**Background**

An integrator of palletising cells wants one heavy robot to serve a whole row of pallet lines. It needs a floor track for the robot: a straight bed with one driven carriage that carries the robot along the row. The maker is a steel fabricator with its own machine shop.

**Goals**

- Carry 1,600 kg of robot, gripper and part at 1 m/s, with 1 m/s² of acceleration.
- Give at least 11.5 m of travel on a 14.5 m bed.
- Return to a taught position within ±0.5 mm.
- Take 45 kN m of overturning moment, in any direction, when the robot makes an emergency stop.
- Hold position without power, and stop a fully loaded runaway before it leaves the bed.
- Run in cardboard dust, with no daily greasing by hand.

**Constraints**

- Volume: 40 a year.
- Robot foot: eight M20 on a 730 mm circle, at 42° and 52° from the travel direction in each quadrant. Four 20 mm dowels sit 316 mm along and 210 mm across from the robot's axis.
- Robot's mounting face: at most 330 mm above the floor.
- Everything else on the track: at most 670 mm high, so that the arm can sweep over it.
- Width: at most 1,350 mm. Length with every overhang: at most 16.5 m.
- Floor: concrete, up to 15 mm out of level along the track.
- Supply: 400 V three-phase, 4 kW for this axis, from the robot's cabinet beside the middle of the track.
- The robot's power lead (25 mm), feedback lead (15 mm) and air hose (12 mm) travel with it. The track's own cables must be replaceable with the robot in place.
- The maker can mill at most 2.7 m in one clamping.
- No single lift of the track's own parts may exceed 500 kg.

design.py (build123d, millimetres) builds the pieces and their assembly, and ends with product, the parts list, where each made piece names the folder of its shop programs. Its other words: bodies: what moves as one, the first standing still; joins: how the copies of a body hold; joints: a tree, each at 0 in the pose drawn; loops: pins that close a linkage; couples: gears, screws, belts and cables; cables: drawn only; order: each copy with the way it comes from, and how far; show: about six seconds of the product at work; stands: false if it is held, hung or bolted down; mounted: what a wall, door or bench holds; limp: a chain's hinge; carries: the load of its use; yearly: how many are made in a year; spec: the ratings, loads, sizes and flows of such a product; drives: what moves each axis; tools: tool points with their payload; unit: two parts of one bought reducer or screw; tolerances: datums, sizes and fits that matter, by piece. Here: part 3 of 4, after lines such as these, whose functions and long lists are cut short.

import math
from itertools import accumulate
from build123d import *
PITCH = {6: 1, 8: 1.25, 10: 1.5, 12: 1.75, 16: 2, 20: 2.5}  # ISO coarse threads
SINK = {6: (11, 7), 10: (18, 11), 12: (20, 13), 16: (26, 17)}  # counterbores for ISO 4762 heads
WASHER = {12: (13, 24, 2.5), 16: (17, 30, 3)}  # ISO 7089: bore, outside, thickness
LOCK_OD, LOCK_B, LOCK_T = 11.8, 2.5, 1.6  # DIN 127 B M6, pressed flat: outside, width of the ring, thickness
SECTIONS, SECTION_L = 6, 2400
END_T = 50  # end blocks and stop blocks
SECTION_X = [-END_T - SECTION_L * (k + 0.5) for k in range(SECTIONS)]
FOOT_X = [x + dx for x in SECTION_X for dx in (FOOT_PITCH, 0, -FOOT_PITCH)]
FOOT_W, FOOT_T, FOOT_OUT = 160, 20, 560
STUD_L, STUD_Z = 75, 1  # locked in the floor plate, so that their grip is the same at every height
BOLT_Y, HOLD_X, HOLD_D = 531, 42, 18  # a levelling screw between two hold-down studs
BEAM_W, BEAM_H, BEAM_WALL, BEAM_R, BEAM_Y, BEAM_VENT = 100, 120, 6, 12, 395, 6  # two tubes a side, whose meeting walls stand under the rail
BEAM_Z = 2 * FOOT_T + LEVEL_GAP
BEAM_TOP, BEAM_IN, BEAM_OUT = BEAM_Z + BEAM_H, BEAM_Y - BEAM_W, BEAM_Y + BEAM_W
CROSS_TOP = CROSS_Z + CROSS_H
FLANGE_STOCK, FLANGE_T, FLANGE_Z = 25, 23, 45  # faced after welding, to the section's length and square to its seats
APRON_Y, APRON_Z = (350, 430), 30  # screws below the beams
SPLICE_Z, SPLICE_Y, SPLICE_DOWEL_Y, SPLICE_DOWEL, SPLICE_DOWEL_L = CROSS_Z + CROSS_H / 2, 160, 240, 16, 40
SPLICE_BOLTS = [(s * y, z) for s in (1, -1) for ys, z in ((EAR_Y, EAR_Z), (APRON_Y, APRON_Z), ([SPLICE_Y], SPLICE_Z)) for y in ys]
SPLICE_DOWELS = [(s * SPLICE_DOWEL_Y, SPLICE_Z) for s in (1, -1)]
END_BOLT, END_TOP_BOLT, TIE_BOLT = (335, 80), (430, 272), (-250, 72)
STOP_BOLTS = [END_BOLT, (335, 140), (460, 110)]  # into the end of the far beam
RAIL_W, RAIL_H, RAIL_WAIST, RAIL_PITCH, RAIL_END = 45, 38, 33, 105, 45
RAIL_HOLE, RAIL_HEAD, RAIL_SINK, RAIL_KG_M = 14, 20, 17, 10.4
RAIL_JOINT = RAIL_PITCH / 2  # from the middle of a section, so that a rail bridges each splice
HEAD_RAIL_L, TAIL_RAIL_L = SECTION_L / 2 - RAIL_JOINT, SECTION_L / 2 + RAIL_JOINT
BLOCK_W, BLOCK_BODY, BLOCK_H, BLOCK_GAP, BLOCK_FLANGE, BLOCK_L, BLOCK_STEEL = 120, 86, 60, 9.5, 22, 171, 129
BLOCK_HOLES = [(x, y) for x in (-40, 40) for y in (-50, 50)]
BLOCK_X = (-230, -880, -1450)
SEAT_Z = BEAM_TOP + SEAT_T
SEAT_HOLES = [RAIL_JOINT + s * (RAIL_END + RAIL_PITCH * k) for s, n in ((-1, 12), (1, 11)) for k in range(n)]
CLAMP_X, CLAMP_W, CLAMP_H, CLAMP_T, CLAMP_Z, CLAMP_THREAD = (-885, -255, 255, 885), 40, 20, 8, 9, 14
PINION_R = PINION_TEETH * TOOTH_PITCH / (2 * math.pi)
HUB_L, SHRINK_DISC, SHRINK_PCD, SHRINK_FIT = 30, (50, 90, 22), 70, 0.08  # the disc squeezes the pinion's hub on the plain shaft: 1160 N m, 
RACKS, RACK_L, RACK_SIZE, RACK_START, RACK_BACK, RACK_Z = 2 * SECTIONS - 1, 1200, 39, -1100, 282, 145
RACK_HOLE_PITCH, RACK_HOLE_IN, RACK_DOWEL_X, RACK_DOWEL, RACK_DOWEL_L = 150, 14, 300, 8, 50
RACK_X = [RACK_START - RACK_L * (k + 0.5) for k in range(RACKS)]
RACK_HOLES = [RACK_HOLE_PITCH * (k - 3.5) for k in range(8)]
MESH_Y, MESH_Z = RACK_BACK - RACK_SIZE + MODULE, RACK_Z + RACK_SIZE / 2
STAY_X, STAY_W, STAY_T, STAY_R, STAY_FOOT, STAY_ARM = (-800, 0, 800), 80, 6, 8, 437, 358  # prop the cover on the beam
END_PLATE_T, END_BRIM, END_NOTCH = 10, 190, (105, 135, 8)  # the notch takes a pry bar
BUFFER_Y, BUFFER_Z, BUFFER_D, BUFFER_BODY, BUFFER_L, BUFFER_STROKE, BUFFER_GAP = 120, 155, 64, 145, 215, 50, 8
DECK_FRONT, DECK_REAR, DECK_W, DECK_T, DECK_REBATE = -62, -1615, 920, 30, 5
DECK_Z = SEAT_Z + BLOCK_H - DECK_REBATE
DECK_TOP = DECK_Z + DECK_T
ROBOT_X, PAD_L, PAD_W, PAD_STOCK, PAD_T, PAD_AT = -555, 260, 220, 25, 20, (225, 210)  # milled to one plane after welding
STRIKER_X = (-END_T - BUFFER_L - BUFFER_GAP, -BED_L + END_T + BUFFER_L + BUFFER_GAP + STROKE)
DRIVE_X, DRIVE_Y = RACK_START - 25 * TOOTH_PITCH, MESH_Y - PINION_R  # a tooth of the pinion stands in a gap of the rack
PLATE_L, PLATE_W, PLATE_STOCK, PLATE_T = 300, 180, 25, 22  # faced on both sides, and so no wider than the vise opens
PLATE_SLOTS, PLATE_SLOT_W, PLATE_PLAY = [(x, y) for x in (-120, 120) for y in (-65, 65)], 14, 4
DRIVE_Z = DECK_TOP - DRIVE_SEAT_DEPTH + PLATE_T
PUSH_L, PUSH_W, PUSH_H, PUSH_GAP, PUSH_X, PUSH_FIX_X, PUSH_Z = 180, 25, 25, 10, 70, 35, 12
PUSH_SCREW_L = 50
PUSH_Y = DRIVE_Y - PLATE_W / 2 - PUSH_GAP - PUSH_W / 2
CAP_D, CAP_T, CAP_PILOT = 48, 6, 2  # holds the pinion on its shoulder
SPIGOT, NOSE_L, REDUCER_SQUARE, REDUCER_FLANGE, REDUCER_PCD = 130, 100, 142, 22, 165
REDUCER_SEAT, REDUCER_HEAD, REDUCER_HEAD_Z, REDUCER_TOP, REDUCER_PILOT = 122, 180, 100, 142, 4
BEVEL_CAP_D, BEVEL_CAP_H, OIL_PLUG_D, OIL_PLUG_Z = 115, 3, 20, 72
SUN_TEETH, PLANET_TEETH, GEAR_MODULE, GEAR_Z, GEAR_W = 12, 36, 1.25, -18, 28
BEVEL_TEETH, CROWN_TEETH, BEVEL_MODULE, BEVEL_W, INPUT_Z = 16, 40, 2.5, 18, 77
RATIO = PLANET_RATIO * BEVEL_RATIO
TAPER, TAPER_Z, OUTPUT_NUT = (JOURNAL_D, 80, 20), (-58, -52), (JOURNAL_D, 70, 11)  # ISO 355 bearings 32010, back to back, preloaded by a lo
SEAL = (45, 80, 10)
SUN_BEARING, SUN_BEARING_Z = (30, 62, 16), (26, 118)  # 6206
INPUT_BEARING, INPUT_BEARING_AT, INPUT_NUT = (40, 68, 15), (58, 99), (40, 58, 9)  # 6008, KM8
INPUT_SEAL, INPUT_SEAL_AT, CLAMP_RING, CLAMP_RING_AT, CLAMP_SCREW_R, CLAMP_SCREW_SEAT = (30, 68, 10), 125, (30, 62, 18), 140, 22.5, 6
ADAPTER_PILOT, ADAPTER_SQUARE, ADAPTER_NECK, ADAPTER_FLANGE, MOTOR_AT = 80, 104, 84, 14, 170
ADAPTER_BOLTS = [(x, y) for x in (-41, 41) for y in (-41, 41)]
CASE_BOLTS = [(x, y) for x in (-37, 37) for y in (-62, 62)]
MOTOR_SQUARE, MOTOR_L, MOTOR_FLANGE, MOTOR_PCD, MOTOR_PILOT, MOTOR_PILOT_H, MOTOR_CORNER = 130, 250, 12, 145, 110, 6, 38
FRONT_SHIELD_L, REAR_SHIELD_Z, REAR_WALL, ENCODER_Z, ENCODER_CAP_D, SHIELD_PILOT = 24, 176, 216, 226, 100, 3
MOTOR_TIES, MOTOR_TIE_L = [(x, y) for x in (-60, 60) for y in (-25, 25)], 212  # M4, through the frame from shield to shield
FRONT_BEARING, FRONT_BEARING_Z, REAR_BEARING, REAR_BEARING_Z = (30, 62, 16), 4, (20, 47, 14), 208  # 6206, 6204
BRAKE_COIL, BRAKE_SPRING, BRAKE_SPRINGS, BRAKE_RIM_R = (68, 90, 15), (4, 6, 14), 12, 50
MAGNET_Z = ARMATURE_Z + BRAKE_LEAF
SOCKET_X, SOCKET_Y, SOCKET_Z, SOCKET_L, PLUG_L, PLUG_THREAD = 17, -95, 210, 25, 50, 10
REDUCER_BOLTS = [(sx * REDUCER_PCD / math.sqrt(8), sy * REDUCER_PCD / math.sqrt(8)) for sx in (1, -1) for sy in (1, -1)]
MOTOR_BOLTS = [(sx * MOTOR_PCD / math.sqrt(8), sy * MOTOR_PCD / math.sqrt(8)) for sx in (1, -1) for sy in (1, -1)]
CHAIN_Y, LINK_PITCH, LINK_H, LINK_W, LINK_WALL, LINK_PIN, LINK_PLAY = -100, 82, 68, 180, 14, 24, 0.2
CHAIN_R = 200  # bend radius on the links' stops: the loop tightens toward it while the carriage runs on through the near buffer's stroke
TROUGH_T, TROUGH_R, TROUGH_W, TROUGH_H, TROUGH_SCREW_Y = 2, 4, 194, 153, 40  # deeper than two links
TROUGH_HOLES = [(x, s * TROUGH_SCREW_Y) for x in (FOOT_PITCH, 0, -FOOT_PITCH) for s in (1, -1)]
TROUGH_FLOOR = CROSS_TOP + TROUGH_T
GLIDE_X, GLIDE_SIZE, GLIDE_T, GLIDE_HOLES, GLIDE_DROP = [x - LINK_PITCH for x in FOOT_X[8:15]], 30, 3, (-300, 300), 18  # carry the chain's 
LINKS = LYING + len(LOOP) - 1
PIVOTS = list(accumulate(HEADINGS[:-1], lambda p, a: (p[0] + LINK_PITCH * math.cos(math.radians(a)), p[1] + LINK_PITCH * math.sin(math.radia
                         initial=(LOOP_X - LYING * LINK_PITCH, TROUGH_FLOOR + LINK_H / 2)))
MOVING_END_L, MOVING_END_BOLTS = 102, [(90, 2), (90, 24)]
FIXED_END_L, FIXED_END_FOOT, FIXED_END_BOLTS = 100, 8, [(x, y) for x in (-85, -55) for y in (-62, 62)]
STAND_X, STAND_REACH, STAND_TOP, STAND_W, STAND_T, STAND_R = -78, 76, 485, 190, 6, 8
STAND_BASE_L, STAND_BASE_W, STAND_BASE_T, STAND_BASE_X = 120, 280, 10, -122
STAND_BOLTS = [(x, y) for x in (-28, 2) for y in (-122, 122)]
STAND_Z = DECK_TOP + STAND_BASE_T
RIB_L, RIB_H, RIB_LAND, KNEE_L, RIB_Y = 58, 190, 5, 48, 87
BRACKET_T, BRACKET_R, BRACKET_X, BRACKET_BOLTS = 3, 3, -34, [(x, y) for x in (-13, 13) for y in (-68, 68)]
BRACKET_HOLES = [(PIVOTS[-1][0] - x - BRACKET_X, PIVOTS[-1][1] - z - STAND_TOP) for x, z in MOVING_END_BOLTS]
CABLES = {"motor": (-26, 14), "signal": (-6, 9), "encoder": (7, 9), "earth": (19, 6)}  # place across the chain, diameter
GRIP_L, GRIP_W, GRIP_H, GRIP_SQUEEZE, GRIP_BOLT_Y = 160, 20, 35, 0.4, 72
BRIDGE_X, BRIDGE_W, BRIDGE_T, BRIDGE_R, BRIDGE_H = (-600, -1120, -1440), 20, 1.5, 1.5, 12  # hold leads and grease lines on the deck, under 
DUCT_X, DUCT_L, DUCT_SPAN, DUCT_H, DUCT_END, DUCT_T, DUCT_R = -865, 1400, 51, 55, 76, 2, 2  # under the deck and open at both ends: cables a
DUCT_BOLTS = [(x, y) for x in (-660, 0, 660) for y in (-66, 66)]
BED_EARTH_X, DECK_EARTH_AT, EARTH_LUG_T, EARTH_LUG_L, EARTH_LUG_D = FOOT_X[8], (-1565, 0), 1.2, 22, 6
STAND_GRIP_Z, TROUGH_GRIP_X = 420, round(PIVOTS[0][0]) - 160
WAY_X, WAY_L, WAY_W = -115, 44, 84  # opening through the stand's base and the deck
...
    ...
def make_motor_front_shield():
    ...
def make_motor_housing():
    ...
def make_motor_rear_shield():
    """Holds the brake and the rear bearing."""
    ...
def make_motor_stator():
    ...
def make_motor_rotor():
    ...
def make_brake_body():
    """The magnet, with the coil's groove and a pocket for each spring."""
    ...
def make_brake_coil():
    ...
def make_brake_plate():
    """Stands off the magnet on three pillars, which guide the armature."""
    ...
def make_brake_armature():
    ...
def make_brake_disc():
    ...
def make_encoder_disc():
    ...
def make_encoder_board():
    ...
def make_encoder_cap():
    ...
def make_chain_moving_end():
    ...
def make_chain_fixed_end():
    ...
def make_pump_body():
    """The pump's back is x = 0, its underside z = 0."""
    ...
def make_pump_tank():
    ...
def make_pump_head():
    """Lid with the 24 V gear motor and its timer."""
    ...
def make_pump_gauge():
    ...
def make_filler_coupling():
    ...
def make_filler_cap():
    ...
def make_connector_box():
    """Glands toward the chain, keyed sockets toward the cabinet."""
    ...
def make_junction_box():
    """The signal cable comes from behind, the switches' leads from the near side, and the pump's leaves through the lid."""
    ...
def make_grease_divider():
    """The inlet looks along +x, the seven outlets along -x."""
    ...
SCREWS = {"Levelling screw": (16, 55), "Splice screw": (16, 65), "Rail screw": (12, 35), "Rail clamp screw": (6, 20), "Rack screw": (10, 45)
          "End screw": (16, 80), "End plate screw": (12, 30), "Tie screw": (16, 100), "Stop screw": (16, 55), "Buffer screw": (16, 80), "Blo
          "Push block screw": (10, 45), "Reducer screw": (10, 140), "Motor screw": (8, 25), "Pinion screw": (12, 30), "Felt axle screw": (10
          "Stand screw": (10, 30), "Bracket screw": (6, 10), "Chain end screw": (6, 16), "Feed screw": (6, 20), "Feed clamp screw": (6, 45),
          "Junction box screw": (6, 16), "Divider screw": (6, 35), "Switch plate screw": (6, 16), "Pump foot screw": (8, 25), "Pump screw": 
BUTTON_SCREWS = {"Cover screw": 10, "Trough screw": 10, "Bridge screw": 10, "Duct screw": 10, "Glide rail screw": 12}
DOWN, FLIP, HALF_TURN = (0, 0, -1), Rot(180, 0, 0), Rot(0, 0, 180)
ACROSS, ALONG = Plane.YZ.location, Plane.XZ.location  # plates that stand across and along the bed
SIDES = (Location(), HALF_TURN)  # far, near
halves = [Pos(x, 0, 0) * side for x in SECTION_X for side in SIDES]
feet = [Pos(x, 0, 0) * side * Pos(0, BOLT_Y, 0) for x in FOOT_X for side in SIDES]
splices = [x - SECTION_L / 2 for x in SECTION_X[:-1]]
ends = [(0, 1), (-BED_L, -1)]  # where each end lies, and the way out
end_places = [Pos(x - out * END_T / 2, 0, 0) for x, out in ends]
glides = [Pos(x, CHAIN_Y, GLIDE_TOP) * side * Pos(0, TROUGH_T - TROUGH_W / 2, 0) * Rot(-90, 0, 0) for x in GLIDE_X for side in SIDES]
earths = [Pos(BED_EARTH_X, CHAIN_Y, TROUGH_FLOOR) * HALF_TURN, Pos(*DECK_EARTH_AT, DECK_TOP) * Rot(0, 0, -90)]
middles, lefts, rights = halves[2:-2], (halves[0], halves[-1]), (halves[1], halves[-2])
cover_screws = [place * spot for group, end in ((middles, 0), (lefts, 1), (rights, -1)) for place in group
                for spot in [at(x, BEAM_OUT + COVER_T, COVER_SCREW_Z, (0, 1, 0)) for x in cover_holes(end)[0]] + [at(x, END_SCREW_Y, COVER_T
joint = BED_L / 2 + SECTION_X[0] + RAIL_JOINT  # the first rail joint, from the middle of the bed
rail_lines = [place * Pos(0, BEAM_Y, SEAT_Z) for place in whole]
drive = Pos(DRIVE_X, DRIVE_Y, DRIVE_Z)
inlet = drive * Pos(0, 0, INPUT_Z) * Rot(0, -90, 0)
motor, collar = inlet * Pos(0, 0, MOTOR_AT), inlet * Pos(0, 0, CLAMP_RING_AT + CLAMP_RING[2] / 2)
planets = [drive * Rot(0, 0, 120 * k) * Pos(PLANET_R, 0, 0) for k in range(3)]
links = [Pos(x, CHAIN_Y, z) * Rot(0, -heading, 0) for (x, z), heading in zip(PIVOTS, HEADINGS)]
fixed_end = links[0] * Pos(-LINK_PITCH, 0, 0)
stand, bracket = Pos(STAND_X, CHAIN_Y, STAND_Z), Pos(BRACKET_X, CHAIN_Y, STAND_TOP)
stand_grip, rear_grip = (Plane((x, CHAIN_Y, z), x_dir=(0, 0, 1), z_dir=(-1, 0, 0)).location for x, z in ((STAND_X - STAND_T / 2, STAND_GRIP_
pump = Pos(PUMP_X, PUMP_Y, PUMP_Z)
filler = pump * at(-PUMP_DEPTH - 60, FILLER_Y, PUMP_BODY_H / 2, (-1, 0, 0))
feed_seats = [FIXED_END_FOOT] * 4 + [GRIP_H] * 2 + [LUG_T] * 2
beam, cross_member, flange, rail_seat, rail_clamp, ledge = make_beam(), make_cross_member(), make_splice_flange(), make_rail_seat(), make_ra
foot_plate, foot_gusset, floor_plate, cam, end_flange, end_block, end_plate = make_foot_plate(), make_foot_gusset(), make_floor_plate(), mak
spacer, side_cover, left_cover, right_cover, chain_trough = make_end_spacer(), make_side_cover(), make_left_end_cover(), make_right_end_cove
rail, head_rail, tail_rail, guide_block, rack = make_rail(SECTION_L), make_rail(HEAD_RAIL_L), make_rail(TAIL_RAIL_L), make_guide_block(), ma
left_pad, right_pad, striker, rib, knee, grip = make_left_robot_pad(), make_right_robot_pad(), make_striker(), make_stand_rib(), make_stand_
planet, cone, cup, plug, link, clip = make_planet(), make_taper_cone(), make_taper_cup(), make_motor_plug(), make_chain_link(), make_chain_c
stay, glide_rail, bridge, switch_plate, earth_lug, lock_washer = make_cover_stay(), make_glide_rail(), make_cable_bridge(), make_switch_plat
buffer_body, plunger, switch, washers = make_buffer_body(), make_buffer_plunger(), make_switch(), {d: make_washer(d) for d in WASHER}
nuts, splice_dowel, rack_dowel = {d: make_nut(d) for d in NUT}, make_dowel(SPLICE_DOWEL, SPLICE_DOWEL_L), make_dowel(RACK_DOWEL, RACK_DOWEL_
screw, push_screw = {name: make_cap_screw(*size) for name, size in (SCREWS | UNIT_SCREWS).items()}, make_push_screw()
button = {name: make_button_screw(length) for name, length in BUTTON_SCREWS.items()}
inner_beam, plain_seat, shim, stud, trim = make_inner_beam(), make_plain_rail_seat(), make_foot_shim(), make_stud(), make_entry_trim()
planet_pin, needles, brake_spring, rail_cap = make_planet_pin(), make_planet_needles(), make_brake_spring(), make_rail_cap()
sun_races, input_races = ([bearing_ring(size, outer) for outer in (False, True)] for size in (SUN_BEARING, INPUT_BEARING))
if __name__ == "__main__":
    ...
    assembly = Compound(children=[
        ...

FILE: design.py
        *[Pos(x, SWITCH_Y, BEAM_TOP) * cam for x in CAM_X],  # Switch cam
        *[p * floor_plate for p in feet],  # Floor plate
        *[p * Pos(0, 0, FOOT_T) * shim for p in feet],  # Foot shim
        *[p * Pos(0, 0, FOOT_T + SCREWS["Levelling screw"][1]) * screw["Levelling screw"] for p in feet],  # Levelling screw
        *[p * Pos(0, 0, BEAM_Z) * nuts[16] for p in feet],  # Levelling nut
        *[p * Pos(s * HOLD_X, 0, BEAM_Z) * washers[16] for p in feet for s in (1, -1)],  # Hold-down washer
        *[p * Pos(s * HOLD_X, 0, STUD_Z + STUD_L) * stud for p in feet for s in (1, -1)],  # Hold-down screw
        *[p * Pos(s * HOLD_X, 0, BEAM_Z + WASHER[16][2]) * nuts[16] for p in feet for s in (1, -1)],  # Hold-down nut
        *[at(x - SPLICE_DOWEL_L / 2, y, z, (1, 0, 0)) * splice_dowel for x in splices for y, z in SPLICE_DOWELS],  # Splice dowel
        *[at(x + FLANGE_T, y, z, (1, 0, 0)) * screw["Splice screw"] for x in splices for y, z in SPLICE_BOLTS],  # Splice screw
        *[at(x - FLANGE_T, y, z, (-1, 0, 0)) * nuts[16] for x in splices for y, z in SPLICE_BOLTS],  # Splice nut
        *[p * Pos(joint - SECTION_L * k, 0, 0) * rail for p in rail_lines for k in range(1, SECTIONS)],  # Rail
        *[p * Pos(joint, 0, 0) * head_rail for p in rail_lines],  # Head rail
        *[p * Pos(joint - SECTION_L * (SECTIONS - 1), 0, 0) * HALF_TURN * tail_rail for p in rail_lines],  # Tail rail
        *[p * Pos(x, BEAM_Y, SEAT_Z + RAIL_H - RAIL_SINK) * screw["Rail screw"] for p in halves for x in SEAT_HOLES],  # Rail screw
        *[p * Pos(x, BEAM_Y, SEAT_Z + RAIL_H) * rail_cap for p in halves for x in SEAT_HOLES],  # Rail cap
        *[p * Pos(x, BEAM_Y + RAIL_W / 2 + CLAMP_T, BEAM_TOP + CLAMP_Z) * ALONG * rail_clamp for p in halves[::2] for x in CLAMP_X],  # Rail clamp
        *[p * at(x, BEAM_Y + RAIL_W / 2 + CLAMP_T, BEAM_TOP + CLAMP_Z, (0, 1, 0)) * screw["Rail clamp screw"] for p in halves[::2] for x in CLAMP_X],  # Rail clamp screw
        *[Pos(x, MESH_Y, MESH_Z) * rack for x in RACK_X],  # Rack
        *[Pos(x + dx, RACK_BACK - RACK_HOLE_IN, RACK_Z + RACK_SIZE - SINK[10][1]) * screw["Rack screw"] for x in RACK_X for dx in RACK_HOLES],  # Rack screw
        *[Pos(x + s * RACK_DOWEL_X, RACK_BACK - RACK_HOLE_IN, RACK_Z + RACK_SIZE - RACK_DOWEL_L) * rack_dowel for x in RACK_X for s in (1, -1)],  # Rack dowel
        *[Pos(x, CHAIN_Y, CROSS_TOP) * chain_trough for x in SECTION_X if x != SECTION_X[FEED_SECTION]],  # Chain trough
        Pos(SECTION_X[FEED_SECTION], CHAIN_Y, CROSS_TOP) * make_feed_trough(),  # Feed trough-1
        *[Pos(x, CHAIN_Y, CROSS_TOP) * trim for x in ENTRY_X],  # Entry trim
        *[Pos(x + dx, CHAIN_Y + y, TROUGH_FLOOR) * button["Trough screw"] for x in SECTION_X for dx, y in TROUGH_HOLES],  # Trough screw
        *[p * glide_rail for p in glides],  # Glide rail
        *[p * at(x, GLIDE_DROP, -TROUGH_T, DOWN) * button["Glide rail screw"] for p in glides for x in GLIDE_HOLES],  # Glide rail screw
        *[p * Pos(x, GLIDE_DROP, GLIDE_T) * nuts[6] for p in glides for x in GLIDE_HOLES],  # Glide rail nut
        *[p * HALF_TURN * ACROSS * end_block for p in end_places],  # End block
        end_places[0] * ACROSS * make_head_stop_block(),  # Head stop block-1
        end_places[1] * ACROSS * make_tail_stop_block(),  # Tail stop block-1
        *[at(x - out * SINK[16][1], y, z, (out, 0, 0)) * screw["Stop screw"] for x, out in ends for y, z in STOP_BOLTS],  # Stop screw
        *[p * at(0, *TIE_BOLT, (1, 0, 0)) * spacer for p in end_places],  # End spacer
        *[at(x + out * END_PLATE_T, *TIE_BOLT, (out, 0, 0)) * screw["Tie screw"] for x, out in ends],  # Tie screw
        *[at(x - out * (END_T + FLANGE_T), *TIE_BOLT, (-out, 0, 0)) * nuts[16] for x, out in ends],  # Tie nut
        *[Pos(x + (out - 1) * END_PLATE_T / 2, 0, 0) * ACROSS * end_plate for x, out in ends],  # End plate
        *[at(x + out * END_PLATE_T, -END_BOLT[0], END_BOLT[1], (out, 0, 0)) * screw["End screw"] for x, out in ends],  # End screw
        *[at(x + out * END_PLATE_T, s * END_TOP_BOLT[0], END_TOP_BOLT[1], (out, 0, 0)) * screw["End plate screw"] for x, out in ends for s in (1, -1)],  # End plate screw
        *[at(x - out * END_T, BUFFER_Y, BUFFER_Z, (-out, 0, 0)) * buffer_body for x, out in ends],  # Buffer body
        *[at(x - out * END_T, BUFFER_Y, BUFFER_Z, (-out, 0, 0)) * plunger for x, out in ends],  # Buffer plunger
        *[at(x + out * END_PLATE_T, BUFFER_Y, BUFFER_Z, (out, 0, 0)) * screw["Buffer screw"] for x, out in ends],  # Buffer screw
        *[p * side_cover for p in middles],  # Side cover
        *[p * left_cover for p in lefts],  # Left end cover
        *[p * right_cover for p in rights],  # Right end cover
        *[p * Pos(x, 0, 0) * stay for p in halves for x in STAY_X],  # Cover stay
        *[p * button["Cover screw"] for p in cover_screws],  # Cover screw
        *[Pos(x, s * BEAM_Y, SEAT_Z) * guide_block for x in BLOCK_X for s in (1, -1)],  # Guide block
        Pos(0, 0, DECK_Z) * make_deck(),  # Deck-1
        *[Pos(x, y, DECK_TOP - SINK[12][1]) * screw["Block screw"] for x, y in DECK_BLOCK_HOLES],  # Block screw
        *[Pos(ROBOT_X, 0, DECK_TOP) * side * Pos(PAD_AT[0], PAD_AT[1], 0) * left_pad for side in SIDES],  # Left robot pad
        *[Pos(ROBOT_X, 0, DECK_TOP) * side * Pos(PAD_AT[0], -PAD_AT[1], 0) * right_pad for side in SIDES],  # Right robot pad
        *[Pos(x, BUFFER_Y, DECK_Z) * side * Rot(-90, 0, 0) * striker for x, side in zip(STRIKER_X, SIDES[::-1])],  # Striker
        drive * Pos(0, 0, -PLATE_T) * make_drive_plate(),  # Drive plate-1
        *[drive * Pos(x, y, 0) * washers[12] for x, y in PLATE_SLOTS],  # Drive plate washer
        *[drive * Pos(x, y, WASHER[12][2]) * screw["Drive plate screw"] for x, y in PLATE_SLOTS],  # Drive plate screw
        Pos(DRIVE_X, PUSH_Y, DECK_TOP) * make_push_block(),  # Push block-1
        *[Pos(DRIVE_X + s * PUSH_FIX_X, PUSH_Y, DECK_TOP + PUSH_H) * screw["Push block screw"] for s in (1, -1)],  # Push block screw

        *[at(DRIVE_X + s * PUSH_X, DRIVE_Y - PLATE_W / 2 - PUSH_SCREW_L, DECK_TOP + PUSH_Z, (0, -1, 0)) * push_screw for s in (1, -1)],  # Push screw
        *[at(DRIVE_X + s * PUSH_X, PUSH_Y - PUSH_W / 2, DECK_TOP + PUSH_Z, (0, -1, 0)) * nuts[10] for s in (1, -1)],  # Push screw nut
        drive * make_reducer_housing(),  # Reducer housing-1
        drive * make_bevel_housing(),  # Bevel housing-1
        drive * make_bevel_cap(),  # Bevel cap-1
        drive * at(REDUCER_SQUARE / 2, 0, OIL_PLUG_Z, (1, 0, 0)) * make_oil_plug(),  # Oil filler screw-1
        *[drive * at(x, y, SINK[6][1], DOWN) * screw["Reducer case screw"] for x, y in CASE_BOLTS],  # Reducer case screw
        inlet * make_reducer_adapter(),  # Reducer adapter-1
        *[inlet * Pos(x, y, REDUCER_HEAD / 2 + ADAPTER_FLANGE) * screw["Adapter screw"] for x, y in ADAPTER_BOLTS],  # Adapter screw
        drive * make_output_shaft(),  # Reducer output shaft-1
        *[p * planet_pin for p in planets],  # Planet pin
        *[p * Pos(0, 0, GEAR_Z) * needles for p in planets],  # Planet needle cage
        *[p * Pos(0, 0, GEAR_Z) * planet for p in planets],  # Reducer planet
        drive * make_sun(),  # Reducer sun-1
        *[drive * Pos(0, 0, z) * sun_races[0] for z in SUN_BEARING_Z],  # Sun bearing inner ring
        *[drive * Pos(0, 0, z) * sun_races[1] for z in SUN_BEARING_Z],  # Sun bearing outer ring
        *[drive * Pos(0, 0, z) * turn * cone for z, turn in zip(TAPER_Z, (FLIP, Location()))],  # Output bearing cone
        *[drive * Pos(0, 0, z) * turn * cup for z, turn in zip(TAPER_Z, (FLIP, Location()))],  # Output bearing cup
        drive * Pos(0, 0, TAPER_Z[0] - TAPER[2]) * FLIP * make_lock_nut(OUTPUT_NUT),  # Output lock nut-1
        drive * Pos(0, 0, -NOSE_L) * make_shaft_seal(SEAL),  # Rotary shaft seal-1
        inlet * make_input_shaft(),  # Reducer input shaft-1
        *[inlet * Pos(0, 0, z) * input_races[0] for z in INPUT_BEARING_AT],  # Input bearing inner ring
        *[inlet * Pos(0, 0, z) * input_races[1] for z in INPUT_BEARING_AT],  # Input bearing outer ring
        inlet * Pos(0, 0, INPUT_BEARING_AT[1] + INPUT_BEARING[2]) * make_lock_nut(INPUT_NUT),  # Input lock nut-1
        inlet * Pos(0, 0, INPUT_SEAL_AT + INPUT_SEAL[2]) * FLIP * make_shaft_seal(INPUT_SEAL),  # Input shaft seal-1
        collar * make_clamp_ring(),  # Clamp ring-1
        collar * at(CLAMP_SCREW_SEAT, CLAMP_SCREW_R, 0, (1, 0, 0)) * screw["Clamp ring screw"],  # Clamp ring screw-1
        *[drive * Pos(x, y, REDUCER_SEAT) * screw["Reducer screw"] for x, y in REDUCER_BOLTS],  # Reducer screw
        Pos(DRIVE_X, DRIVE_Y, MESH_Z) * make_pinion(),  # Pinion-1
        drive * Pos(0, 0, HUB_END + (HUB_L - SHRINK_DISC[2]) / 2) * make_shrink_disc(),  # Shrink disc-1
        drive * Pos(0, 0, HUB_END) * make_pinion_cap(),  # Pinion cap-1
        drive * at(0, 0, HUB_END - CAP_T, DOWN) * screw["Pinion screw"],  # Pinion screw-1
        motor * make_motor_front_shield(),  # Motor front shield-1
        motor * make_motor_housing(),  # Motor housing-1
        motor * make_motor_rear_shield(),  # Motor rear shield-1
        *[motor * Pos(x, y, ENCODER_Z) * screw["Motor tie screw"] for x, y in MOTOR_TIES],  # Motor tie screw
        motor * make_motor_stator(),  # Motor stator-1
        motor * make_motor_rotor(),  # Motor rotor-1
        motor * Pos(0, 0, FRONT_BEARING_Z) * bearing_ring(FRONT_BEARING, False),  # Motor front bearing inner ring-1
        motor * Pos(0, 0, FRONT_BEARING_Z) * bearing_ring(FRONT_BEARING, True),  # Motor front bearing outer ring-1
        motor * Pos(0, 0, REAR_BEARING_Z) * bearing_ring(REAR_BEARING, False),  # Motor rear bearing inner ring-1
        motor * Pos(0, 0, REAR_BEARING_Z) * bearing_ring(REAR_BEARING, True),  # Motor rear bearing outer ring-1
        motor * make_brake_body(),  # Brake body-1
        motor * make_brake_coil(),  # Brake coil-1
        *[motor * Rot(0, 0, 360 * (k + 0.5) / BRAKE_SPRINGS) * Pos(BRAKE_RIM_R, 0, MAGNET_Z) * brake_spring for k in range(BRAKE_SPRINGS)],  # Brake spring
        motor * make_brake_armature(),  # Brake armature-1
        motor * make_brake_plate(),  # Brake plate-1
        motor * make_brake_disc(),  # Brake disc-1
        motor * make_encoder_disc(),  # Encoder disc-1
        motor * make_encoder_board(),  # Encoder board-1
        motor * make_encoder_cap(),  # Encoder cap-1
        *[motor * Pos(x, y, MOTOR_FLANGE) * screw["Motor screw"] for x, y in MOTOR_BOLTS],  # Motor screw
        *[motor * Pos(s * SOCKET_X, SOCKET_Y, SOCKET_Z - SOCKET_L + PLUG_THREAD) * plug for s in (1, -1)],  # Motor plug
        Pos(*FELT_AT, MESH_Z) * make_felt_axle(),  # Felt pinion axle-1
        Pos(*FELT_AT, MESH_Z) * make_felt_pinion(),  # Felt pinion-1
        Pos(*FELT_AT, DECK_TOP - SINK[10][1]) * screw["Felt axle screw"],  # Felt axle screw-1
        Pos(STAND_BASE_X, CHAIN_Y, DECK_TOP) * make_stand_base(),  # Stand base-1
        stand * make_stand_upright(),  # Stand upright-1
        *[stand * Pos(-STAND_T / 2, s * RIB_Y, 0) * HALF_TURN * ALONG * rib for s in (1, -1)],  # Stand rib
        *[stand * Pos(STAND_T / 2, s * RIB_Y, STAND_TOP - STAND_Z - STAND_T) * Rot(-90, 0, 0) * knee for s in (1, -1)],  # Stand knee
        *[Pos(STAND_BASE_X + x, CHAIN_Y + y, STAND_Z) * screw["Stand screw"] for x, y in STAND_BOLTS],  # Stand screw
        bracket * make_chain_bracket(),  # Chain bracket-1
        *[bracket * Pos(x, y, BRACKET_T) * screw["Bracket screw"] for x, y in BRACKET_BOLTS],  # Bracket screw
        *[bracket * at(x, s * (LINK_W / 2 + BRACKET_T), z, (0, s, 0)) * screw["Chain end screw"] for x, z in BRACKET_HOLES for s in (1, -1)],  # Chain end screw
        fixed_end * make_chain_fixed_end(),  # Chain fixed end-1
        *[p * link for p in links[:-1]],  # Chain link
        links[-1] * make_chain_moving_end(),  # Chain moving end-1
        *[p * Pos(LINK_PITCH / 2, s * (LINK_W - LINK_WALL) / 2, 0) * clip for p in links for s in (1, -1)],  # Chain clip
        *[p * grip for p in (Pos(TROUGH_GRIP_X, CHAIN_Y, TROUGH_FLOOR), stand_grip, rear_grip)],  # Cable clamp
        *[p * Pos(0, s * GRIP_BOLT_Y, GRIP_H) * screw["Cable clamp screw"] for p in (stand_grip, rear_grip) for s in (1, -1)],  # Cable clamp screw
        Pos(INLET_X, CHAIN_Y, TROUGH_FLOOR) * make_connector_box(),  # Connector box-1
        *[Pos(x, CHAIN_Y + y, TROUGH_FLOOR + z) * screw["Feed screw"] for (x, y), z in zip(feed_holes(), feed_seats) if z != GRIP_H],  # Feed screw
        *[Pos(x, CHAIN_Y + y, TROUGH_FLOOR + z) * screw["Feed clamp screw"] for (x, y), z in zip(feed_holes(), feed_seats) if z == GRIP_H],  # Feed clamp screw
        *[at(x, CHAIN_Y + y, CROSS_TOP, DOWN) * nuts[6] for x, y in feed_holes()],  # Feed nut
        Pos(JUNCTION_X, JUNCTION_Y, DECK_TOP) * make_junction_box(),  # Junction box-1
        *[Pos(x, y, DECK_TOP + LUG_T) * screw["Junction box screw"] for x, y in JUNCTION_SCREWS],  # Junction box screw
        *[Pos(x, SWITCH_Y, DECK_TOP) * switch_plate for x in SWITCH_X],  # Switch plate
        *[Pos(x, y, DECK_TOP + SLIDE_T) * screw["Switch plate screw"] for x, y in SLIDE_SCREWS],  # Switch plate screw
        *[Pos(x, SWITCH_Y, SWITCH_Z) * switch for x in SWITCH_X],  # Proximity switch
        *[Pos(x, SWITCH_Y, DECK_TOP + SLIDE_T) * nuts[SWITCH_D] for x in SWITCH_X],  # Switch nut
        *[Pos(x, s * BEAM_Y, DECK_TOP) * bridge for x in BRIDGE_X for s in (1, -1)],  # Cable bridge
        *[Pos(x, y, DECK_TOP + BRIDGE_T) * button["Bridge screw"] for x, y in BRIDGE_SCREWS],  # Bridge screw
        Pos(DUCT_X, CHAIN_Y, DECK_Z) * FLIP * make_cable_duct(),  # Cable duct-1
        *[at(x, y, DECK_Z - DUCT_T, DOWN) * button["Duct screw"] for x, y in DUCT_SCREWS],  # Duct screw
        *[p * earth_lug for p in earths],  # Earth lug
        *[p * Pos(0, 0, EARTH_LUG_T) * lock_washer for p in earths],  # Earth lock washer
        *[p * Pos(0, 0, EARTH_LUG_T + LOCK_T) * screw["Earth screw"] for p in earths],  # Earth screw
        Pos(DIVIDER_X, DIVIDER_Y, DECK_TOP) * make_grease_divider(),  # Grease divider-1
        *[Pos(x, y, DECK_TOP + DIVIDER_H) * screw["Divider screw"] for x, y in DIVIDER_SCREWS],  # Divider screw
        Pos(PUMP_X, PUMP_Y, DECK_TOP) * make_pump_bracket(),  # Pump bracket-1
        *[Pos(PUMP_X + x, PUMP_Y + y, DECK_TOP + PUMP_BRACKET_T) * screw["Pump foot screw"] for x, y in PUMP_FOOT_BOLTS],  # Pump foot screw
        pump * make_pump_body(),  # Pump body-1
        pump * make_pump_tank(),  # Pump tank-1
        pump * make_pump_head(),  # Pump head-1
        pump * at(GAUGE_X, -PUMP_W / 2 - 10, GAUGE_Z, (0, -1, 0)) * make_pump_gauge(),  # Pump gauge-1
        filler * make_filler_coupling(),  # Pump filler coupling-1
        filler * make_filler_cap(),  # Pump filler cap-1
        *[pump * at(PUMP_BRACKET_T, y, z, (1, 0, 0)) * screw["Pump screw"] for y, z in PUMP_BOLTS],  # Pump screw
    ])


def copies(name, count, first=1):
    return [f"{name}-{k}" for k in range(first, first + count)]


def listed(counts):
    return [copy for name, count in counts.items() for copy in copies(name, count)]


def made(name, material, finish):
    return {name: {"folder": name.lower().replace(" ", "_"), "material": material, "finish": finish}}


def unit(bought, parts):
    """Parts of one bought unit: material, finish, grams, and threads if any."""
    return {name: {"bought": bought, "material": p[0], "finish": p[1], "grams": p[2], **({"threads": p[3]} if p[3:] else {})} for name, p in parts.items()}


def thread(d, start, way, depth, pitch=None, male=False):
    return {"male": male, "d": d, "pitch": pitch or PITCH[d], "from": list(start), "to": [a + b * depth for a, b in zip(start, way)]}


GREY, ORANGE, BLACKENED = "#c9c8bd paint", "#e2501e paint", "blackened steel"
S235, S355, DC01, DX51D = "mild steel S235", "structural steel S355", "steel DC01", "galvanised steel DX51D"
GUIDE = "profile rail and carriage 45, long flanged, 94.5 kN"
RACK_SET = "helical rack and pinion set, module 4, hardened and ground, with felt lubricating pinion"
REDUCER = "right-angle planetary reducer 142, 20:1, 450 N m (810 peak), 6 arcmin, plain shaft 40, clamp hub 24"
MOTOR = "AC servo motor frame 130, 400 V 4 kW, 13 N m at 3000 rpm, 5000 rpm at most, with 24 V spring brake 22 N m and absolute encoder"
CHAIN = f"energy chain 45 x 150, bend radius {CHAIN_R}, gliding, with separators, lock clips and end links"
PUMP = "grease pump 24 V 30 W, 0.8 l, with gauge and relief valve"
MOTOR_WATTS, MOTOR_PEAK, EFFICIENCY, SPEED = 4000, 39, 0.92, 1000
# At full speed the motor runs at 4500 rpm, where its power sets the rated thrust. The brake alone holds 10.4 kN at the rack.
RATED_THRUST, PEAK_THRUST = MOTOR_WATTS * EFFICIENCY / (SPEED / 1000), MOTOR_PEAK * RATIO * EFFICIENCY / (PINION_R / 1000)
FEET, HALVES = 2 * len(FOOT_X), 2 * SECTIONS

pieces = {
    **made("Beam", S355, GREY), **made("Cross member", S355, GREY), **made("Splice flange", S355, GREY), **made("End flange", S355, GREY), **made("Rail seat", S235, GREY), **made("Rack ledge", S235, GREY),
    **made("Foot plate", S235, GREY), **made("Foot gusset", S235, GREY), **made("Switch cam", S235, GREY), **made("Floor plate", S355, GREY), **made("Rail clamp", S235, BLACKENED),
    **made("End block", S235, GREY), **made("Head stop block", S355, GREY), **made("Tail stop block", S355, GREY), **made("End spacer", S235, BLACKENED), **made("End plate", S235, GREY),
    **made("Side cover", DC01, GREY), **made("Left end cover", DC01, GREY), **made("Right end cover", DC01, GREY), **made("Cover stay", S235, GREY),
    **made("Chain trough", DX51D, "zinc steel"), **made("Feed trough", DX51D, "zinc steel"), **made("Glide rail", "aluminium 6063-T6", "aluminium"),
    **made("Inner beam", S355, GREY), **made("Plain rail seat", S235, GREY), **made("Foot shim", S235, "zinc steel"),
    **made("Cable bridge", DX51D, "zinc steel"), **made("Cable duct", DX51D, "zinc steel"), **made("Switch plate", S235, BLACKENED),
    **made("Deck", S355, ORANGE), **made("Left robot pad", S235, "#55585a steel"), **made("Right robot pad", S235, "#55585a steel"), **made("Striker", S235, ORANGE),
    **made("Drive plate", S235, BLACKENED), **made("Push block", S235, BLACKENED), **made("Pinion cap", "steel C45", BLACKENED),
    **made("Stand base", S235, ORANGE), **made("Stand upright", S235, ORANGE), **made("Stand rib", S235, ORANGE), **made("Stand knee", S235, ORANGE),
    **made("Chain bracket", DC01, "zinc steel"), **made("Cable clamp", "aluminium 6061-T6", "aluminium"), **made("Pump bracket", S235, "black paint"),
    **unit(GUIDE, {**{name: ("bearing steel", "ground steel", round(RAIL_KG_M * length)) for name, length in (("Rail", SECTION_L), ("Head rail", HEAD_RAIL_L), ("Tail rail", TAIL_RAIL_L))},
                   "Rail cap": ("acetal (POM)", "green plastic", 1.5),
                   "Guide block": ("bearing steel", "ground steel", 3690, [thread(12, (x, y, BLOCK_H), (0, 0, -1), BLOCK_FLANGE) for x, y in BLOCK_HOLES])}),
    **unit(RACK_SET, {"Rack": ("steel C45", BLACKENED, 12400), "Pinion": ("case-hardening steel 16MnCr5", "ground steel", 1660), "Felt pinion": ("felt", "#b0281e felt", 60),
                      "Felt pinion axle": ("steel", "zinc steel", 230, [thread(10, (0, 0, DECK_Z - MESH_Z), (0, 0, -1), 20)])}),
    **unit(REDUCER, {
        "Reducer housing": ("alloy steel 42CrMo4", "steel", 5250), "Bevel housing": ("aluminium", "#b9b9b6 paint", 4700), "Bevel cap": ("aluminium", "black paint", 560), "Oil filler screw": ("steel", BLACKENED, 20),
        "Reducer adapter": ("aluminium", "aluminium", 900, [thread(8, (x, y, MOTOR_AT), (0, 0, -1), ADAPTER_FLANGE) for x, y in MOTOR_BOLTS]),
        "Reducer case screw": ("steel", BLACKENED, 9), "Adapter screw": ("steel", BLACKENED, 18), "Clamp ring": ("steel", BLACKENED, 290), "Clamp ring screw": ("steel", BLACKENED, 14),
        "Reducer output shaft": ("alloy steel 42CrMo4", "ground steel", 2900, [thread(12, (0, 0, SHAFT_END), (0, 0, 1), 28)]),
        **{name: ("case-hardening steel 16MnCr5", "ground steel", grams) for name, grams in (("Reducer planet", 260), ("Reducer sun", 1500), ("Reducer input shaft", 830))},
        **{name: ("bearing steel", "ground steel", grams) for name, grams in (
            ("Planet pin", 70), ("Planet needle cage", 25), ("Output bearing cone", 240), ("Output bearing cup", 130), ("Sun bearing inner ring", 100), ("Sun bearing outer ring", 100),
            ("Input bearing inner ring", 100), ("Input bearing outer ring", 90))},
        "Output lock nut": ("steel", "steel", 150), "Input lock nut": ("steel", "steel", 90), "Rotary shaft seal": ("rubber NBR", "black rubber", 55), "Input shaft seal": ("rubber NBR", "black rubber", 45)}),
    **unit("shrink disc 50 x 90, for a shaft of 40, 1160 N m", {"Shrink disc": ("alloy steel 42CrMo4", BLACKENED, 700)}),
    **unit(MOTOR, {
        "Motor front shield": ("aluminium", "#b9b9b6 paint", 950), "Motor housing": ("aluminium", "#b9b9b6 paint", 1100),
        "Motor rear shield": ("aluminium", "#b9b9b6 paint", 850, [thread(23, (s * SOCKET_X, SOCKET_Y, SOCKET_Z - SOCKET_L), (0, 0, 1), PLUG_THREAD, 1, True) for s in (1, -1)]),
        "Motor stator": ("electrical steel", "copper", 6500), "Motor rotor": ("steel", "steel", 4100), "Motor tie screw": ("steel", BLACKENED, 22),
        "Motor front bearing inner ring": ("bearing steel", "ground steel", 100), "Motor front bearing outer ring": ("bearing steel", "ground steel", 100),
        "Motor rear bearing inner ring": ("bearing steel", "ground steel", 55), "Motor rear bearing outer ring": ("bearing steel", "ground steel", 55),
        "Brake body": ("steel", BLACKENED, 860), "Brake coil": ("copper", "copper", 250), "Brake spring": ("spring steel", "steel", 1), "Brake armature": ("steel", "steel", 270),
        "Brake plate": ("steel", "steel", 280), "Brake disc": ("steel", "dark grey steel", 150),
        "Encoder disc": ("steel", "steel", 20), "Encoder board": ("FR4", "green plastic", 20), "Encoder cap": ("aluminium", "black paint", 95)}),
    **unit("edge trim for 2 mm sheet, rubber EPDM", {"Entry trim": ("rubber EPDM", "black rubber", 17)}),
    **unit("M23 servo cable plug, keyed, 630 V 30 A", {"Motor plug": ("zinc", "nickel", 110, [thread(23, (0, 0, 0), (0, 0, -1), 10, 1)])}),
    **unit(CHAIN, {"Chain link": ("PA6-GF30", "black plastic", 270), "Chain clip": ("acetal (POM)", "#f0cf2a plastic", 10), "Chain fixed end": ("PA6-GF30", "black plastic", 420),
                   "Chain moving end": ("PA6-GF30", "black plastic", 330, [thread(6, (x, s * LINK_W / 2, z), (0, -s, 0), LINK_WALL) for x, z in MOVING_END_BOLTS for s in (1, -1)])}),
    **unit("hydraulic safety buffer 64 x 50, 3 kJ", {"Buffer body": ("steel", BLACKENED, 2900, [thread(16, (0, 0, 0), (0, 0, 1), 26)]), "Buffer plunger": ("steel", BLACKENED, 450)}),
    **unit(PUMP, {"Pump body": ("aluminium", "#8d8f8c paint", 1100, [thread(8, (0, y, z), (-1, 0, 0), 16) for y, z in PUMP_BOLTS if z < PUMP_BODY_H]),
                  "Pump tank": ("PC", "#5a4526 plastic", 900), "Pump head": ("PA6", "black plastic", 1000, [thread(8, (0, y, z), (-1, 0, 0), 16) for y, z in PUMP_BOLTS if z > PUMP_BODY_H]),
                  "Pump gauge": ("steel", "white paint", 110), "Pump filler coupling": ("PA6", "#e6cf30 plastic", 60), "Pump filler cap": ("PVC", "#c0202a plastic", 20)}),
    **unit("progressive grease divider, 7 outlets", {"Grease divider": ("steel", "zinc steel", 620)}),
    **unit("connector box IP65 with sockets: motor 630 V 30 A, encoder, signals 24 V", {"Connector box": ("aluminium", "grey paint", 900)}),
    **unit("earth ring terminal for M6, 6 mm2, tinned", {"Earth lug": ("copper", "tin", 4)}),
    **unit("junction box IP67, 4 ports, 24 V", {"Junction box": ("PBT", "black plastic", 200)}),
    **unit("inductive proximity switch M12 x 1, 24 V PNP, 6 mm", {"Proximity switch": ("brass", "nickel", 40, [thread(SWITCH_D, (0, 0, 0), (0, 0, 1), SWITCH_L, SWITCH_PITCH, True)])}),
    **{name: {"bought": f"ISO4762 M{d}x{length}", "finish": BLACKENED} for name, (d, length) in SCREWS.items()},
    **{name: {"bought": f"ISO7380 M6x{length}", "finish": BLACKENED} for name, length in BUTTON_SCREWS.items()},
    **{name: {"bought": f"ISO4032 M{d}", "finish": BLACKENED} for name, d in (("Levelling nut", 16), ("Hold-down nut", 16), ("Splice nut", 16), ("Tie nut", 16), ("Push screw nut", 10), ("Feed nut", 6), ("Glide rail nut", 6))},
    "Drive plate washer": {"bought": "ISO7089 M12"}, "Hold-down washer": {"bought": "ISO7089 M16", "finish": BLACKENED}, "Push screw": {"bought": f"ISO4017 M10x{PUSH_SCREW_L}", "finish": BLACKENED},
    "Earth lock washer": {"bought": "spring lock washer M6, DIN 127 B, 6.1 x 11.8 x 1.6", "material": "zinc steel", "finish": "zinc steel", "grams": 0.855},
    "Splice dowel": {"bought": f"ISO2338 {SPLICE_DOWEL}x{SPLICE_DOWEL_L}"}, "Rack dowel": {"bought": f"ISO2338 {RACK_DOWEL}x{RACK_DOWEL_L}"},
    "Hold-down screw": {"bought": f"ROD M16x{STUD_L}", "finish": BLACKENED}, "Switch nut": {"bought": f"ISO4035 M{SWITCH_D}x{SWITCH_PITCH}"},
}

REDUCER_FIXED = listed({"Reducer housing": 1, "Bevel housing": 1, "Bevel cap": 1, "Oil filler screw": 1, "Reducer case screw": 4, "Reducer adapter": 1, "Adapter screw": 4, "Output bearing cup": 2,
                        "Rotary shaft seal": 1, "Input shaft seal": 1, "Sun bearing outer ring": 2, "Input bearing outer ring": 2})
REDUCER_OUT = listed({"Reducer output shaft": 1, "Output bearing cone": 2, "Output lock nut": 1, "Planet pin": 3})
REDUCER_SUN = listed({"Reducer sun": 1, "Sun bearing inner ring": 2})
REDUCER_IN = listed({"Reducer input shaft": 1, "Input bearing inner ring": 2, "Input lock nut": 1, "Clamp ring": 1, "Clamp ring screw": 1})
MOTOR_FIXED = [*listed(dict.fromkeys((
    "Motor housing", "Motor front shield", "Motor rear shield", "Motor stator", "Motor front bearing outer ring", "Motor rear bearing outer ring",
    "Brake body", "Brake coil", "Brake armature", "Brake plate", "Encoder board", "Encoder cap"), 1)), *listed({"Brake spring": BRAKE_SPRINGS, "Motor tie screw": 4})]
MOTOR_TURNING = listed(dict.fromkeys(("Motor rotor", "Motor front bearing inner ring", "Motor rear bearing inner ring", "Brake disc", "Encoder disc"), 1))
PUMP_PARTS = listed(dict.fromkeys(("Pump body", "Pump tank", "Pump head", "Pump gauge", "Pump filler coupling", "Pump filler cap"), 1))
FLANGES = ["End flange-1", *copies("Splice flange", HALVES - 2), "End flange-2"]
COVERS = ["Left end cover-1", "Right end cover-1", *copies("Side cover", HALVES - 4), "Right end cover-2", "Left end cover-2"]
SEATS = [f"{name}-{k + 1}" for k in range(SECTIONS) for name in ("Rail seat", "Plain rail seat")]
RAILS = (["Head rail-1", *copies("Rail", SECTIONS - 1), "Tail rail-1"], ["Tail rail-2", *copies("Rail", SECTIONS - 1, SECTIONS)[::-1], "Head rail-2"])
ROBOT_PADS = listed({"Left robot pad": 2, "Right robot pad": 2})
CHAIN_PARTS = listed({"Chain fixed end": 1, "Chain link": LINKS, "Chain moving end": 1})

bodies = {
    "bed": copies("Beam", HALVES),
    "carriage": ["Deck-1", *ROBOT_PADS, *REDUCER_FIXED, *MOTOR_FIXED, *PUMP_PARTS, *copies("Cable clamp", 2, 2), "Earth lug-2", "Earth lock washer-2", "Earth screw-2", *copies("Chain clip", 2, 2 * LINKS + 1), *listed({
        "Guide block": 6, "Block screw": 24, "Striker": 2, "Drive plate": 1, "Drive plate washer": 4, "Drive plate screw": 4, "Push block": 1, "Push block screw": 2, "Push screw": 2, "Push screw nut": 2,
        "Reducer screw": 4, "Motor screw": 4, "Motor plug": 2, "Felt pinion axle": 1, "Felt axle screw": 1, "Stand base": 1, "Stand upright": 1, "Stand rib": 2, "Stand knee": 2, "Stand screw": 4,
        "Chain bracket": 1, "Bracket screw": 4, "Chain end screw": 4, "Chain moving end": 1, "Cable clamp screw": 4, "Junction box": 1, "Junction box screw": 2, "Proximity switch": 3, "Switch nut": 3,
        "Switch plate": 3, "Switch plate screw": 6, "Cable bridge": 6, "Bridge screw": 12, "Cable duct": 1, "Duct screw": 6, "Grease divider": 1, "Divider screw": 2, "Pump bracket": 1, "Pump foot screw": 4, "Pump screw": 4})],
    "pinion": ["Pinion-1", "Shrink disc-1", "Pinion cap-1", "Pinion screw-1", *REDUCER_OUT],
    "sun": REDUCER_SUN,
    "rotor": [*MOTOR_TURNING, *REDUCER_IN],
    **{f"planet {k}": [f"Reducer planet-{k}", f"Planet needle cage-{k}"] for k in (1, 2, 3)},
    "felt pinion": ["Felt pinion-1"],
    **{f"chain link {k}": [f"Chain link-{k}", *copies("Chain clip", 2, 2 * k - 1)] for k in range(1, LINKS + 1)},
}

# The welds are MAG. The seams between the two tubes and the seats' fillets run full length, but for the rail clamps; ledges and cover stays are stitched.
# Each section and the deck are stress-relieved for 2 h at 600 C before they are milled. A section's two seats, its ledge and its two joint faces are cut in one clamping, from one zero.
welds = [
    *[(f"{name}-{h + 1}", other) for h in range(HALVES) for name in ("Beam", "Inner beam") for other in (*FLANGES[h - h % 2:][:2], SEATS[h])],
    *[(f"Inner beam-{h + 1}", other) for h in range(HALVES) for other in (f"Beam-{h + 1}", *copies("Cross member", 3, 3 * (h // 2) + 1))],
    *[(f"Inner beam-{2 * k + 1}", f"Rack ledge-{k + 1}") for k in range(SECTIONS)],
    *[pair for f in range(FEET) for h, foot in [(2 * (f // 6) + f % 2 + 1, f"Foot plate-{f + 1}")]
      for pair in [*[(host, foot) for host in (f"Beam-{h}", f"Inner beam-{h}", f"Cross member-{f // 2 + 1}")],
                   *[(host, rib_name) for host in (f"Beam-{h}", foot) for rib_name in copies("Foot gusset", 2, 2 * f + 1)]]],
    ("Inner beam-2", "Switch cam-1"), (f"Inner beam-{HALVES}", "Switch cam-2"),
    *[(name, stay_name) for k, name in enumerate(COVERS) for stay_name in copies("Cover stay", 3, 3 * k + 1)],
    *[("Deck-1", other) for other in (*ROBOT_PADS, *copies("Striker", 2))],
    *[("Stand upright-1", other) for other in ("Stand base-1", *copies("Stand rib", 2), *copies("Stand knee", 2))],
    *[("Stand base-1", other) for other in copies("Stand rib", 2)],
]
# Dowels are m6. Their H7 holes are drilled and reamed through both parts once the sections are aligned and the racks set to pitch; they stand as press joins
dowelled = [*[(f"Splice dowel-{k + 1}", FLANGES[2 * (k // 2) + 1]) for k in range(2 * SECTIONS - 2)], *[(f"Rack dowel-{k + 1}", f"Rack-{k // 2 + 1}") for k in range(2 * RACKS)]]
capped = [(f"Rail cap-{h * len(SEAT_HOLES) + k + 1}", RAILS[h % 2][h // 2 + ((x < RAIL_JOINT) != h % 2)]) for h in range(HALVES) for k, x in enumerate(SEAT_HOLES)]
shrunk = [("Shrink disc-1", "Pinion-1")]
clamped = [("Pinion-1", "Reducer output shaft-1"), ("Reducer input shaft-1", "Motor rotor-1")]

UP, DOWN, FORWARD, BACK, FAR, NEAR = [0, 0, 1], [0, 0, -1], [1, 0, 0], [-1, 0, 0], [0, 1, 0], [0, -1, 0]


def put(names, way=UP, travel=120):
    return {"put": names, "from": way, "travel": travel}


def both_sides(names, run, travel):
    """Copies that come from outside the bed; far and near ones alternate in runs of this length."""
    return [put([n for k, n in enumerate(names) if k // run % 2 == side], way, travel) for side, way in enumerate((FAR, NEAR))]


def both_ends(names, travel, inward=False):
    return [put(half, way, travel) for half, way in zip((names[:len(names) // 2], names[len(names) // 2:]), (BACK, FORWARD) if inward else (FORWARD, BACK))]


def section_steps(k):
    cams = {0: ["Switch cam-1"], SECTIONS - 1: ["Switch cam-2"]}.get(k, [])
    return [{"group": f"section {k + 1}", "steps": [
        {"put": copies("Cross member", 3, 3 * k + 1)}, *both_sides(copies("Inner beam", 2, 2 * k + 1), 1, 50), *both_sides(copies("Beam", 2, 2 * k + 1), 1, 50), *both_ends(FLANGES[2 * k:2 * k + 2], 50),
        put(copies("Foot plate", 6, 6 * k + 1), DOWN, 50), *both_sides(copies("Foot gusset", 12, 12 * k + 1), 2, 80),
        put(SEATS[2 * k:2 * k + 2] + cams), put([f"Rack ledge-{k + 1}"])]},
        put([f"@section {k + 1}"], BACK, 100) if k else {"put": ["@section 1"]}]


def splice_steps(name, way, travel):
    """First those below the beams, then those that are reached from above."""
    below = [z == APRON_Z for _, z in SPLICE_BOLTS] * (SECTIONS - 1)
    return [put([copy for copy, b in zip(copies(name, len(below)), below) if b == wanted], way, travel) for wanted in (True, False)]


def rail_steps():
    """Each line of rails from the near end on; the blocks come on the first lengths."""
    blocks = [copies("Guide block", 4), copies("Guide block", 2, 5)] + [[]] * SECTIONS
    return [put([a, b, *riding]) for a, b, riding in zip(*RAILS, blocks)]


def rail_hole_steps(name):
    """The blocks are run aside for the holes under them."""
    places = [x + side * dx for x in SECTION_X for side in (1, -1) for dx in SEAT_HOLES]
    under = [any(abs(x - block) < BLOCK_L / 2 + RAIL_HEAD for block in BLOCK_X) for x in places]
    free, hidden = ([f"{name}-{k + 1}" for k, u in enumerate(under) if u == wanted] for wanted in (False, True))
    return [put(free, UP, 60), {**put(hidden, UP, 60), "aside": {block: [-1.5 * BLOCK_L, 0, 0] for block in copies("Guide block", 6)}}]


def cover_steps():
    """Each cover goes on from the side, a little high, so that it also comes off where the carriage stands."""
    hung = [step for k, name in enumerate(COVERS) for step in (
        {"group": f"cover {k + 1}", "steps": [{"put": [name]}, {"put": copies("Cover stay", 3, 3 * k + 1), "path": [[0, 0, -15], [0, 150 * (-1) ** (k + 1), 0]]}]},
        {"put": [f"@cover {k + 1}"], "path": [[0, 0, 14], [0, 200 * (-1) ** k, 0]]})]
    middle, last = 6 * (HALVES - 4), 7
    sides = [k // 6 % 2 for k in range(middle)] + [side for side in (0, 1, 1, 0) for _ in range(last)]
    tops = [middle + last * k + last - 1 for k in range(4)]
    return [*hung, put([f"Cover screw-{k + 1}" for k in tops], UP, 30),
            *[put([f"Cover screw-{k + 1}" for k, s in enumerate(sides) if s == side and k not in tops], way, 30) for side, way in enumerate((FAR, NEAR))]]

order = [
    *[step for k in range(SECTIONS) for step in section_steps(k)],
    *splice_steps("Splice screw", FORWARD, 80), *splice_steps("Splice nut", BACK, 40), put(copies("Splice dowel", 2 * SECTIONS - 2), FORWARD, 60),
    put(copies("Levelling nut", FEET), UP, 30), put(copies("Levelling screw", FEET), UP, 70), put(copies("Floor plate", FEET), DOWN, 30),
    put(copies("Hold-down screw", 2 * FEET), UP, 70), put(copies("Foot shim", FEET)[::2], FORWARD, 170), put(copies("Foot shim", FEET)[1::2], BACK, 170),
    put(copies("Hold-down washer", 2 * FEET), UP, 40), put(copies("Hold-down nut", 2 * FEET), UP, 40),
    *rail_steps(), put(copies("Rail clamp", 4 * SECTIONS), FAR, 90), put(copies("Rail clamp screw", 4 * SECTIONS), FAR, 90), *rail_hole_steps("Rail screw"),
    # The near rail's caps go in once the carriage has set it; they stand here with the far rail's
    *rail_hole_steps("Rail cap"),
    put(copies("Rack", RACKS)[::2]), put(copies("Rack", RACKS)[1::2]), put(copies("Rack screw", len(RACK_HOLES) * RACKS), UP, 70), put(copies("Rack dowel", 2 * RACKS), UP, 70),
    put([*copies("Chain trough", SECTIONS - 1), "Feed trough-1"], UP, 160), put(copies("Trough screw", len(TROUGH_HOLES) * SECTIONS), UP, 170), put(copies("Entry trim", 2), UP, 170),
    *both_ends(["End block-1", "Head stop block-1", "End spacer-1", "End block-2", "Tail stop block-1", "End spacer-2"], 60), *both_ends(copies("Stop screw", 6), 70),
    *both_ends(copies("End plate", 2), 30), *both_ends(copies("End screw", 2), 100), *both_ends(copies("End plate screw", 4), 40),
    *both_ends(copies("Tie screw", 2), 120), *both_ends(copies("Tie nut", 2), 40, inward=True),
    put(listed({"Buffer body": 2, "Buffer plunger": 2})), *both_ends(copies("Buffer screw", 2), 100),
    *[{"put": names, "in_place": "threaded"} for names in (CHAIN_PARTS[::2], CHAIN_PARTS[1::2], copies("Chain clip", 2 * LINKS + 2))],
    put(["Connector box-1", "Cable clamp-1", "Earth lug-1"]), put(["Earth lock washer-1"]), put(listed({"Feed screw": 6, "Feed clamp screw": 2, "Earth screw": 1})), put(copies("Feed nut", 8), DOWN, 30),
    put(copies("Glide rail", 2 * len(GLIDE_X))), *both_sides(copies("Glide rail screw", 4 * len(GLIDE_X))[::-1], 2, 60), *both_sides(copies("Glide rail nut", 4 * len(GLIDE_X)), 2, 15),
    {"group": "deck", "steps": [
        {"put": ["Deck-1"]}, put(ROBOT_PADS, UP, 30), put(copies("Striker", 2), DOWN, 30),
        put(["Cable duct-1"], DOWN, 50), put(copies("Duct screw", len(DUCT_BOLTS)), DOWN, 60)]},
    {"put": ["@deck"], "path": [[0, 0, 150], [-400, 0, 0], [0, 0, 400]]}, put(copies("Block screw", 24), UP, 60),
    {"put": ["Felt pinion axle-1", "Felt pinion-1"], "path": [[0, -15, 0], [0, 0, -5], [-450, 0, 0], [0, 0, 300]]}, put(["Felt axle screw-1"], UP, 60),
    {"group": "drive", "steps": [
        {"put": ["Drive plate-1"]}, put([*REDUCER_FIXED, *REDUCER_OUT, *REDUCER_SUN, *REDUCER_IN, *listed({"Reducer planet": 3, "Planet needle cage": 3})], UP, 190), put(copies("Reducer screw", 4), UP, 170),
        put(["Pinion-1"], DOWN, 90), put(["Shrink disc-1"], DOWN, 40), put(["Pinion cap-1"], DOWN, 20), put(["Pinion screw-1"], DOWN, 40)]},
    {"put": ["@drive"], "path": [[0, -9.5, 0], [0, 0, 220]]},
    put(["Push block-1"], UP, 80), put(copies("Push block screw", 2), UP, 80), put(copies("Push screw nut", 2), NEAR, 30), put(copies("Push screw", 2), NEAR, 70),
    put(copies("Drive plate washer", 4), UP, 60), put(copies("Drive plate screw", 4), UP, 80),
    put([*MOTOR_FIXED, *MOTOR_TURNING], BACK, 80), put(copies("Motor screw", 4), BACK, 40), put(copies("Motor plug", 2), FORWARD, 20),
    put([*listed({"Junction box": 1, "Grease divider": 1, "Switch plate": 3, "Cable bridge": 6}), "Earth lug-2"], UP, 30), put([*copies("Proximity switch", 3), "Earth lock washer-2"], UP, 60),
    put([*listed({"Junction box screw": 2, "Divider screw": 2, "Switch plate screw": 6, "Switch nut": 3, "Bridge screw": 12}), "Earth screw-2"], UP, 50),
    {"group": "stand", "steps": [
        {"put": ["Stand base-1"]}, put(["Stand upright-1"], UP, 30), put(copies("Stand rib", 2), BACK, 70), put(copies("Stand knee", 2), FORWARD, 90),
        put(["Chain bracket-1"], UP, 30), put(copies("Bracket screw", 4))]},
    {"put": ["@stand"], "path": [[0, 0, 25], [-140, 0, 0], [0, 0, 100]]}, put(copies("Stand screw", 4), UP, 60), *both_sides(copies("Chain end screw", 4), 1, 30),
    # The cables are laid in the chain and drawn through the duct, and only then clamped.
    put(copies("Cable clamp", 2, 2), BACK, 60), put(copies("Cable clamp screw", 4), BACK, 60),
    *cover_steps(),
    put(["Pump bracket-1"], UP, 60), put(copies("Pump foot screw", 4), UP, 40), put(PUMP_PARTS, BACK, 100), put(copies("Pump screw", 4), FORWARD, 30),
]


def route(body, corners, radius):
    """Points and headings along straight runs with round bends."""
    corners = [Vector(c) for c in corners]
    ways = [(b - a).normalized() for a, b in zip(corners, corners[1:])]
    points = [(corners[0], ways[0])]
    for corner, before, after in zip(corners[1:], ways, ways[1:]):
        back = radius * math.tan(math.radians(before.get_angle(after)) / 2)
        points += [(corner - before * back, before), (corner + after * back, after)]
    return [[body, [round(v, 2) for v in p], [round(v, 4) for v in way]] for p, way in (*points, (corners[-1], ways[-1]))]


def rising(name):
    """Where a cable stands in the clamp on the deck's rear edge."""
    across, d = CABLES[name]
    return DECK_REAR - (d - GRIP_SQUEEZE) / 2, CHAIN_Y + across


def chain_cable(name, finish, onward):
    """From the connector box through every link, down behind the stand, through the duct and up the deck's rear edge."""
    (across, d), (x0, z0), (x1, z1) = CABLES[name], PIVOTS[0], PIVOTS[-1]
    y, gland, held = CHAIN_Y + across, INLET_X + INLET_L / 2 + GLAND_L, (d - GRIP_SQUEEZE) / 2
    low, back, under, port = TROUGH_FLOOR + held, STAND_X - STAND_T / 2 - held, DECK_Z - DUCT_H + DUCT_T + d / 2, (CHAIN_Y + GLAND_Y[name], TROUGH_FLOOR + GLAND_Z)
    start = [(gland, *port), (gland + 60, *port), (gland + 160, y, low + 6), (TROUGH_GRIP_X - 50, y, low + 6), (TROUGH_GRIP_X - 15, y, low), (TROUGH_GRIP_X + 28, y, low),
             (x0 - FIXED_END_L + 10, y, z0), (x0 - LINK_PITCH / 2, y, z0)]
    inside = [[f"chain link {k + 1}", [(a[0] + b[0]) / 2, y, (a[1] + b[1]) / 2], [(b[0] - a[0]) / LINK_PITCH, 0, (b[1] - a[1]) / LINK_PITCH]] for k, (a, b) in enumerate(zip(PIVOTS, PIVOTS[1:]))]
    down = [(x1 - LINK_PITCH / 2, y, z1), (back, y, z1), (back, y, 380), (WAY_X + 8, y, 300), (WAY_X + 8, y, under), (*rising(name), under)]
    return {"d": d, "finish": finish, "through": route("bed", start, 45) + inside + route("carriage", down + onward, 3.2 * d)}


def to_plug(name, side):
    """Over to its plug on the side of the motor."""
    (x, y), across, z = rising(name), DRIVE_Y + SOCKET_Y, DRIVE_Z + INPUT_Z + side * SOCKET_X
    return [(x, y, z), (x, across, z), (DRIVE_X - MOTOR_AT - SOCKET_Z + SOCKET_L - PLUG_THREAD + PLUG_L, across, z)]


def lead(d, finish, *corners, body="carriage"):
    return {"d": d, "finish": finish, "through": route(body, corners, 3.5 * d)}
